**Product:** a self-closing valve insert (valve core) for the high-side service port of a car's air conditioning

**Who needs it**
- Garages and parts wholesalers replace leaking cores when they service a car.
- It is a throw-away part, sold in packs of ten.

**Goals**
- Keep the refrigerant in. Open when a service coupler's pin pushes it, and shut when the coupler comes off.
- Tight from full vacuum to 3.5 MPa, the system's highest pressure.
- At least 12 mm² of free passage at the nominal lift.
- Push on the valve: 130 N at most, at full pressure.

**Must fit**
- Port thread: M10 x 0.75, minor diameter 9.19 mm.
- Below the thread, a short taper on which the core comes to rest, then a smooth 8.4 mm bore, clear for 8 mm.
- Fitting tools already in garages: drive 3.0 ± 0.2 mm across flats and 3.9 ± 0.2 mm long, torque up to 1 N m. Whatever stands beyond the drive must enter the tool's 4 mm bore.
- Coupler pin: meets the core 9.1 ± 0.3 mm beyond the drive's outer end, with the valve shut. It pushes inward by 2 mm nominal, 1.5 to 2.5 mm in practice.

**Duty and environment**
- R134a with PAG oil, −25 to 125 °C, engine bay damp.
- Some 50 openings in its life, many of them under pressure.

**Volume and cost**
- 500,000 a year.
- Aim: €0.40 each, assembled, tested and packed.

**Maker**
- A small-parts works with presses, plating, injection moulding, grinding, wire forming, heading, milling and automatic lathes. Merchants supply standard seals, fasteners and stock; subcontractors do heat treatment and casting.

# The design

**What the port and the pin settle**

The pin pushes inward, so the valve has to open inward, towards the system. That suits me: refrigerant pressure then helps to hold it shut. Vacuum does the opposite. While a garage evacuates the system, the atmosphere tries to push the valve open, and only a spring resists.

If the soft seal touches its seat on a circle of about 5.9 mm, the pressure acts on 27 mm². That is 27 N for each MPa: 95 N at 3.5 MPa, and 2.8 N the wrong way under full vacuum. The whole core is also pushed out of the port, with 3.5 MPa x 55 mm² = 194 N on the 8.4 mm bore.

**Where the spring goes**

A stem runs through a body, with a poppet at the inner end and a button for the pin at the outer end. The spring must push the stem outward, and there are two places for it.

Inside the body it would be protected. Take the largest spring that a 5 mm bore holds, in 0.45 mm wire: it is 4.1 mm inside, so the stem needs a shoulder wider than that beyond it. The shoulder can't pass the spring, nor a close guide hole at the outer end. The body would have to be in two pieces, or a clip would have to go in through a side opening. At €0.40 I don't want either.

Outside, the spring stands on the body's end and pushes under the button, and the button is formed last, in the open. It costs no extra piece and keeps the coils out of the bore. The pin's position already leaves about 9 mm there. I take this one.

**Sealing round the body**

Sealant on the thread would be one more operation and would foul the port when the core is changed. I use a catalogue O-ring of 6.3 x 1.1 mm below the thread. On a 6.6 mm groove floor it measures 8.8 mm across, so it passes the port's 9.19 mm thread untouched. In the 8.4 mm bore its gap is 0.9 mm, which squeezes the cord by 18%. The groove is 1.3 mm wide, so the ring fills 0.95 of 1.17 mm², or 81%.

Pressure pushes the ring towards an 8.85 mm land, whose edge rests on the port's taper and closes the gap behind it. The land also sets the depth. The thread only holds: about 2 mm of full thread carries the 194 N at roughly 7 MPa in shear.

**A soft seal that lands on metal**

Rubber moulded on to the poppet would need a mould and a bonding step. A stock 2.9 x 1.78 mm O-ring is cheaper, but a ring in an open groove can be blown out when the valve opens against pressure. So I lock it in. The groove's outer wall is a 5.4 mm collar, which covers 65% of the cord. The head's rim is crimped over the other side, leaving a mouth of 1.5 mm for the 1.78 mm cord.

The seat is a 90° cone, 6.7 mm at its mouth, which squeezes the ring by 10% in the nominal shut position. Pressure then drives the poppet 0.2 mm further, until the cone behind the collar lands on a second cone in the body. The squeeze stops there at 18%, and metal takes the load. The contact band runs from 5.0 to 5.28 mm in diameter, 2.3 mm² in projection, so 100 N gives about 44 MPa. Brass bears that easily.

The collar runs in a 5.5 mm throat with 0.05 mm a side, which leaves 0.9 mm² of passage. The ring is clear after 0.25 mm of lift, but the collar stays in the throat until about 0.5 mm. The first rush is therefore throttled by metal and not by the ring's edge.

**Getting the refrigerant past the stem**

At 2 mm of lift the narrowest place is between the collar's cone and the throat's edge: a gap of about 0.97 mm on a mean diameter of 4.8 mm, or 14.7 mm². The 5 mm bore round a 1.75 mm shank gives 17 mm².

The way out comes almost free. The drive has to be 3.0 mm across flats, and the bore is 5 mm. Milling the flats breaks into the bore and opens a window in each. Two legs and a crossbar remain. The crossbar guides the stem and carries the spring.

At 1 N m each leg takes 1000 / 5.9 = 170 N. Halfway up the 2.7 mm window that bends it at about 115 MPa, against some 300 MPa yield for drawn brass bar. Bearing only on the crossbar, 3.3 mm up, the tool would bring about 280 MPa.

The guide hole is 1.8 mm in a 1.2 mm crossbar, so the stem can tilt by 0.05 / 1.2, or 2.4°. I bore the end of the main bore flat, since a plain drill point would leave only 0.84 mm of guide and 3.4° of tilt. The cone behind the collar steers the poppet back into the throat.

**The spring**

Stainless 301 wire needs no plating in a damp engine bay. With 0.45 mm wire, 2.95 mm outside and 7.5 active coils, the rate is 70,000 x 0.45⁴ / (8 x 2.5³ x 7.5) = 3.1 N/mm. It is 9.7 mm free and 8 mm when shut, which gives 5.2 N against the vacuum's 2.8 N. It could lose 0.8 mm of length before a vacuum lifts the poppet.

With closed ends it goes solid at 10.5 x 0.45 = 4.7 mm, after 3.3 mm of travel, so the pin's longest push of 2.5 mm never reaches that.

**Half a million a year**

The body is turned from free-cutting C360 bar. Seat, throat, guide, groove and thread are cut in one chucking, so that they run true. Land and bridge lie below the thread's root, so the tool runs out freely. The piece is then held on its plain land while the bridge is faced and its flats are milled. Tumbling removes the burrs. Brass goes unplated, which serves the cost.

Turning the stem too would mean cutting it from 6.35 mm bar: 0.70 cm³ bought for 0.11 cm³ used. The cost aim speaks against that. I head it cold from C260 brass wire, which bears upsetting. Heading alone won't hold 0.05 mm a side in the throat, so the groove, the collar and the stop's band are turned afterwards. Stress relief, and annealing of the tip, go to a heat treater.

The spring is coiled, stress relieved and pressed solid once, so that it keeps its length. Both O-rings are bought, in HNBR of 70 Shore A, which suits R134a and PAG oil.

**Putting it together**

1. Push the poppet seal along the shank, up the cone and over the collar. Crimp the head's rim over it.
2. Stretch the oiled body O-ring over the nose.
3. Pass the stem in from the nose and out through the guide.
4. Hold the poppet on its metal stop and drop the spring over the plain tip. Push it back with split jaws 3 mm long. That leaves 5.2 mm for a spring that is solid at 4.7 mm.
5. Grip the shank with the jaws and upset the tip into a 2.5 mm button. The jaws leave a mark 0.05 mm deep, which never reaches the guide.
6. Test stroke, return and leakage, then pack.

**Check against the brief**

- **Port:** met. M10 x 0.75; the poppet reaches 7.1 mm below the land's edge even with the spring solid, of 8 mm allowed.
- **Tool:** sizes met. 3.0 mm across flats, 3.9 mm long; the spring's 2.95 mm enters the 4 mm bore. The legs carry 1 N m spread along the full drive; for a tool that grips only the crossbar they must be thickened or proved.
- **Button height:** met at nominal sizes. 9.1 mm in the nominal shut position and 9.3 mm on the metal stop, of 9.4 mm allowed. That is why the button is only 1.1 mm thick: with 0.15 mm more it would stand at 9.45 mm on the stop, 0.05 mm too far out. The 0.1 mm left must cover the errors of stem, body and button; that sum is still to be done.
- **Passage:** met as drawn. 14.7 mm² when the 2 mm push starts from the nominal shut position. Under pressure it starts 0.2 mm further out and opens about 12.8 mm². This sets the length of throat and collar: with 0.1 mm more on each, the gap would be 0.07 mm narrower and the push under pressure would open only about 11.9 mm², 0.1 mm² short. A throat 0.09 mm too long would use up the margin, so its length needs a closer limit. A coupler that lifts only 1.5 mm gets 9.8 mm² at best.
- **Push:** met. 95 + 13 = 108 N at 3.5 MPa and 2.5 mm of lift.
- **Tightness:** to be tested. The weak place is low pressure: below about 0.25 MPa I estimate that the spring alone squeezes the ring only 7%, short of the nominal 10%. Full vacuum leaves only 5.2 − 2.8 = 2.4 N, and so even less squeeze. A stronger spring or a softer ring has to be settled before release.
- **Temperature and duty:** HNBR is rated from −32 to 149 °C; the core, and its 50 openings, are to be tested. Damp isn't settled for the stem: rim and button are formed after the stress relief, and C260 so stressed can crack where there is ammonia. A brass with less zinc must be weighed.
- **Cost:** not costed. Stock O-rings, a headed stem, a one-piece body and no plating serve it. Milling the flats and grooving the stem in second set-ups work against it.

Other points stay open. The crimped groove's hold on the ring under pressure is reasoned from its shape and needs a trial. The land meets the taper on a narrow edge, to be tried in real ports. The last opening stop is the spring going solid, at about 1060 MPa in the wire before any correction for curvature and 1350 MPa with it, which must be checked against the wire's strength. At the worst drill and shank sizes the stem may tilt by about 6°, so guide and shank need narrower limits.

design.py (build123d, millimetres) builds the pieces and their assembly, and ends with product, the parts list, where each made piece names the folder of its shop programs. Its other words: bodies: what moves as one, the first standing still; joins: how the copies of a body hold; joints: a tree, each at 0 in the pose drawn; stops: copies that meet at the end of a range; springs: their two ends; order: each copy with the way it comes from, and how far; show: about six seconds of the product at work; stands: false if it is held, hung or bolted down; mounted: what a wall, door or bench holds; set: formed after fitting; part_of: the larger machine; yearly: how many are made in a year; spec: the ratings, loads, sizes and flows of such a product.

FILE: design.py
"""Large-bore valve core for the service port of a car's air conditioning."""
from build123d import *


# Body, from the nose (z = 0) to the bridge
NOSE_D, NOSE_L = 7.7, 0.8
GROOVE_D = 6.6  # floor of the O-ring's groove
GROOVE_W = 1.3
LAND_D, LAND_L = 8.85, 1.8
THREAD_D, PITCH, THREAD_L = 10, 0.75, 3.3  # ISO 261 M10 x 0.75, right-hand
THREAD_CHAMFER = 0.7
BRIDGE_D = 7.5  # over the bridge's round ends
BRIDGE_AF, BRIDGE_L, BRIDGE_CHAMFER = 3, 3.9, 0.5
EDGE = 0.1
SEAT_D, SEAT_R = 6.7, 0.3  # mouth of the 90 degree seat, and the radius at both its edges
THROAT_D, THROAT_L = 5.5, 1.45  # pilots the poppet's collar, and ends in its 90 degree metal stop
BORE_D, FLOOR_D = 5, 3  # the bore tapers to a flat floor, which leaves the guide the whole crossbar
BORE_L, CROSSBAR_L = 9.3, 1.2
GUIDE_D = 1.8
LAND_Z = NOSE_L + GROOVE_W
THREAD_Z = LAND_Z + LAND_L
CREST_Z = THREAD_Z + (THREAD_D - LAND_D) / 2
BRIDGE_Z = THREAD_Z + THREAD_L
BODY_L = BRIDGE_Z + BRIDGE_L
SEAT_L = (SEAT_D - THROAT_D) / 2
BORE_Z = THROAT_L + (THROAT_D - BORE_D) / 2
FLOOR_Z = BODY_L - CROSSBAR_L

# O-rings of HNBR, 70 Shore A: stretched onto their grooves, but drawn round and at the full cord
RING_BORE, RING_CORD = 6.3, 1.1  # squeezed 18%, filling 81% of its gland, where the port's bore is 8.4
SEAL_BORE, SEAL_CORD = 2.9, 1.78  # AS568-006; squeezed 10% as drawn and 18% on the metal stop

# Spring
WIRE, SPRING_D, COILS, SPRING_L = 0.45, 2.95, 7.5, 8
SPRING_FREE = 9.7  # after presetting: 5.2 N shut and 4.6 N on the metal stop, against a vacuum's 2.8 N

# Stem, from the poppet's face (z = 0) to the button
HEAD_D, HEAD_L, HEAD_R = 6.35, 0.95, 0.2
HEAD_FACE_D, HEAD_BEVEL, HEAD_BACK_D = 5, 0.3, 6.1
CUP_D, CUP_L = 4.7, 0.25  # the head's rim is crimped over the fitted seal, and locks it in a half dovetail
NECK_D, NECK_L = 3.1, 1.7  # groove for the poppet seal
# The collar stands above the seal's middle, and chokes the throat until the seal is clear of its seat
COLLAR_D, COLLAR_L = THROAT_D - 0.1, 0.6
COLLAR_R, CONE_R = 0.2, 0.5  # at the ends of the 90 degree cone: metal stop, and ramp for fitting the seal
SHANK_D = GUIDE_D - 0.05
BUTTON_D, BUTTON_L, BUTTON_DOME = 2.5, 1.1, 0.3
BUTTON_R, BUTTON_UNDER_R = 0.5, 0.2
BITE_UNDER, BITE_DEPTH, BITE_R = 1.2, 0.05, 0.7  # left in the shank by the jaws that hold it while the button is upset
NECK_Z = HEAD_L - CUP_L
COLLAR_Z = NECK_Z + NECK_L
CONE_Z = COLLAR_Z + COLLAR_L
SHANK_Z = CONE_Z + (COLLAR_D - SHANK_D) / 2

# The valve, shut
HEAD_GAP = 0.75  # from the head to the nose
NOSE_AT = HEAD_L + HEAD_GAP
SEAL_AT = 1.6  # the seal's middle, where the head's rim and the collar pinch it alike
SPRING_AT = NOSE_AT + BODY_L
BUTTON_Z = SPRING_AT + SPRING_L
LENGTH = BUTTON_Z + BUTTON_L
AXIS_Z = THREAD_D / 2
SINK = NOSE_AT + THROAT_L + (THROAT_D - COLLAR_D) / 2 - CONE_Z  # pressure drives the poppet 0.2 on, to its metal stop
STROKE = 2  # working lift, set by the pin of the service coupler
TRAVEL = SPRING_L - (COILS + 3) * WIRE  # the last stop: the spring, closed but not ground, is solid under the button
RATED_BAR = 35
OPENING_FORCE = 110  # newtons on the button, against the spring and the rated pressure
FLOW_BORE = 3.9  # the passage is a ring round the stem, with at least this bore's area at the working lift


def corners(sketch, *points):
    """The sketch's vertices at the given (radius, z)."""
    return [sketch.vertices().sort_by_distance((r, z, 0))[0] for r, z in points]


def make_body():
    with BuildPart() as body:
        with BuildSketch(Plane.XZ) as outline:
            Polygon((0, 0), (NOSE_D / 2, 0), (NOSE_D / 2, NOSE_L),
                    (GROOVE_D / 2, NOSE_L), (GROOVE_D / 2, LAND_Z),
                    (LAND_D / 2, LAND_Z), (LAND_D / 2, THREAD_Z),
                    (THREAD_D / 2, CREST_Z), (THREAD_D / 2, BRIDGE_Z),
                    (BRIDGE_D / 2, BRIDGE_Z), (BRIDGE_D / 2, BODY_L), (0, BODY_L), align=None)
            # Seat, throat, metal stop and bore
            Polygon((0, 0), (SEAT_D / 2, 0), (THROAT_D / 2, SEAT_L), (THROAT_D / 2, THROAT_L), (BORE_D / 2, BORE_Z),
                    (BORE_D / 2, BORE_L), (FLOOR_D / 2, FLOOR_Z), (0, FLOOR_Z), align=None, mode=Mode.SUBTRACT)
            fillet(corners(outline, (SEAT_D / 2, 0), (THROAT_D / 2, SEAT_L)), SEAT_R)
            chamfer(corners(outline, (THREAD_D / 2, BRIDGE_Z)), THREAD_CHAMFER)
            chamfer(corners(outline, (BRIDGE_D / 2, BODY_L)), BRIDGE_CHAMFER)
            chamfer(corners(outline, (NOSE_D / 2, 0), (LAND_D / 2, LAND_Z)), EDGE)
        revolve(axis=Axis.Z)
        # Guide for the stem
        with Locations((0, 0, BODY_L)):
            Hole(GUIDE_D / 2)
        # Flats for the core tool; they break into the bore and open the two windows
        with BuildSketch(Plane.XY.offset(BRIDGE_Z)):
            with GridLocations(BRIDGE_AF + THREAD_D, 0, 2, 1):
                Rectangle(THREAD_D, THREAD_D)
        extrude(amount=BRIDGE_L, mode=Mode.SUBTRACT)
    return body.part


def make_stem():
    with BuildPart() as stem:
        # Poppet head, seal groove, collar and shank
        with BuildSketch(Plane.XZ) as outline:
            Polygon((0, 0), (HEAD_FACE_D / 2, 0), (HEAD_D / 2, HEAD_BEVEL), (HEAD_BACK_D / 2, HEAD_L),
                    (CUP_D / 2, NECK_Z), (NECK_D / 2, NECK_Z), (NECK_D / 2, COLLAR_Z),
                    (COLLAR_D / 2, COLLAR_Z), (COLLAR_D / 2, CONE_Z),
                    (SHANK_D / 2, SHANK_Z), (SHANK_D / 2, BUTTON_Z), (0, BUTTON_Z), align=None)
            fillet(corners(outline, (HEAD_D / 2, HEAD_BEVEL)), HEAD_R)
            fillet(corners(outline, (COLLAR_D / 2, CONE_Z)), COLLAR_R)
            fillet(corners(outline, (SHANK_D / 2, SHANK_Z)), CONE_R)
            with Locations((SHANK_D / 2 - BITE_DEPTH + BITE_R, BUTTON_Z - BITE_UNDER)):
                Circle(BITE_R, mode=Mode.SUBTRACT)
        revolve(axis=Axis.Z)
        # Domed button, upset over the spring at assembly
        rim = (BUTTON_D / 2, LENGTH - BUTTON_DOME)
        with BuildSketch(Plane.XZ) as button:
            with BuildLine():
                Polyline((0, LENGTH), (0, BUTTON_Z), (BUTTON_D / 2, BUTTON_Z), rim)
                TangentArc((0, LENGTH), rim, tangent=(1, 0))
            make_face()
            fillet(corners(button, rim), BUTTON_R)
            fillet(corners(button, (BUTTON_D / 2, BUTTON_Z)), BUTTON_UNDER_R)
        revolve(axis=Axis.Z)
    return stem.part


def make_spring():
    with BuildPart() as spring:
        with BuildSketch():
            Circle(SPRING_D / 2)
            Circle(SPRING_D / 2 - WIRE, mode=Mode.SUBTRACT)
        extrude(amount=SPRING_L)
    return spring.part


def make_body_o_ring():
    with BuildPart() as ring:
        Torus((GROOVE_D + RING_CORD) / 2, RING_CORD / 2)
    return ring.part


def make_poppet_seal():
    with BuildPart() as seal:
        Torus((NECK_D + SEAL_CORD) / 2, SEAL_CORD / 2)
    return seal.part


def on_axis(x):
    """The core lies along x, with the poppet's face at x = 0."""
    return Location((x, 0, AXIS_Z), (0, 90, 0))


if __name__ == "__main__":
    assembly = Compound(children=[
        on_axis(NOSE_AT) * make_body(),  # Body-1
        on_axis(NOSE_AT + NOSE_L + GROOVE_W / 2) * make_body_o_ring(),  # Body O-ring-1
        on_axis(0) * make_stem(),  # Stem-1
        on_axis(SEAL_AT) * make_poppet_seal(),  # Poppet seal-1
        on_axis(SPRING_AT) * make_spring(),  # Spring-1
    ])

product = {
    "name": "Air-conditioning valve core, M10 x 0.75",
    "yearly": 500000,
    "part_of": "service port of a car's air conditioning",
    "stands": False,
    "mounted": ["Body-1"],
    "pieces": {
        "Body": {"folder": "body", "material": "brass C360", "finish": "brass"},
        "Stem": {"folder": "stem", "material": "brass C260", "finish": "brass", "set": True},
        "Spring": {"folder": "spring", "material": "stainless spring steel 301", "finish": "stainless steel"},
        "Body O-ring": {"bought": f"ORING {RING_BORE}x{RING_CORD}", "material": "rubber HNBR", "finish": "black rubber"},
        "Poppet seal": {"bought": f"ORING {SEAL_BORE}x{SEAL_CORD}", "material": "rubber HNBR", "finish": "black rubber"},
    },
    "bodies": {"body": ["Body-1", "Body O-ring-1"], "stem": ["Stem-1", "Poppet seal-1"]},
    "joins": [["Poppet seal-1", "Stem-1", "crimp"]],
    "joints": [{"name": "lift", "type": "slide", "on": "body", "moves": "stem",
                "at": [SPRING_AT, 0, AXIS_Z], "axis": [-1, 0, 0], "range": [-SINK, TRAVEL]}],
    "stops": [{"joint": "lift", "at": -SINK, "between": ["Stem-1", "Body-1"]}],
    "springs": [{"copy": "Spring-1", "from": ["body", [SPRING_AT, 0, AXIS_Z]], "to": ["stem", [BUTTON_Z, 0, AXIS_Z]]}],
    "order": [
        {"put": ["Body-1"]},
        {"put": ["Body O-ring-1"], "from": [-1, 0, 0], "travel": 5},
        # The seal goes up the cone and over the collar; the head's rim is then crimped over it
        {"group": "poppet", "steps": [{"put": ["Stem-1"]}, {"put": ["Poppet seal-1"], "from": [1, 0, 0], "travel": 25}]},
        {"put": ["@poppet"], "from": [-1, 0, 0], "travel": 25},
        # Split jaws push the spring back down the plain tip and grip the shank; the button is upset against their face
        {"put": ["Spring-1"], "from": [1, 0, 0], "travel": 12},
    ],
    "show": [{"move": {"lift": STROKE}, "seconds": 2}, {"move": {"lift": 0}, "seconds": 1},
             {"move": {"lift": STROKE}, "seconds": 2}, {"move": {"lift": 0}, "seconds": 1}],
    "spec": {
        "size": [LENGTH, THREAD_D, THREAD_D],
        "grams": 4,
        "mates": [["Body-1", f"M{THREAD_D}x{PITCH}"]],
        "loads": [{"in": "Body-1", "bar": RATED_BAR},
                  {"on": "Stem-1", "newtons": OPENING_FORCE, "way": [-1, 0, 0], "at": [LENGTH, 0, AXIS_Z]}],
        "flows": [{"of": "refrigerant R134a", "bar": RATED_BAR, "bore": FLOW_BORE, "open": {"lift": STROKE}, "shut": {"lift": 0},
                   "in": [NOSE_AT, 0, AXIS_Z + SEAT_D / 2 + 0.02],  # the seat's mouth; the inlet is the port's
                   "out": [NOSE_AT + (BRIDGE_Z + BORE_L) / 2, 0, AXIS_Z + BRIDGE_AF / 2 - 0.2]}],  # in a window
    },
}
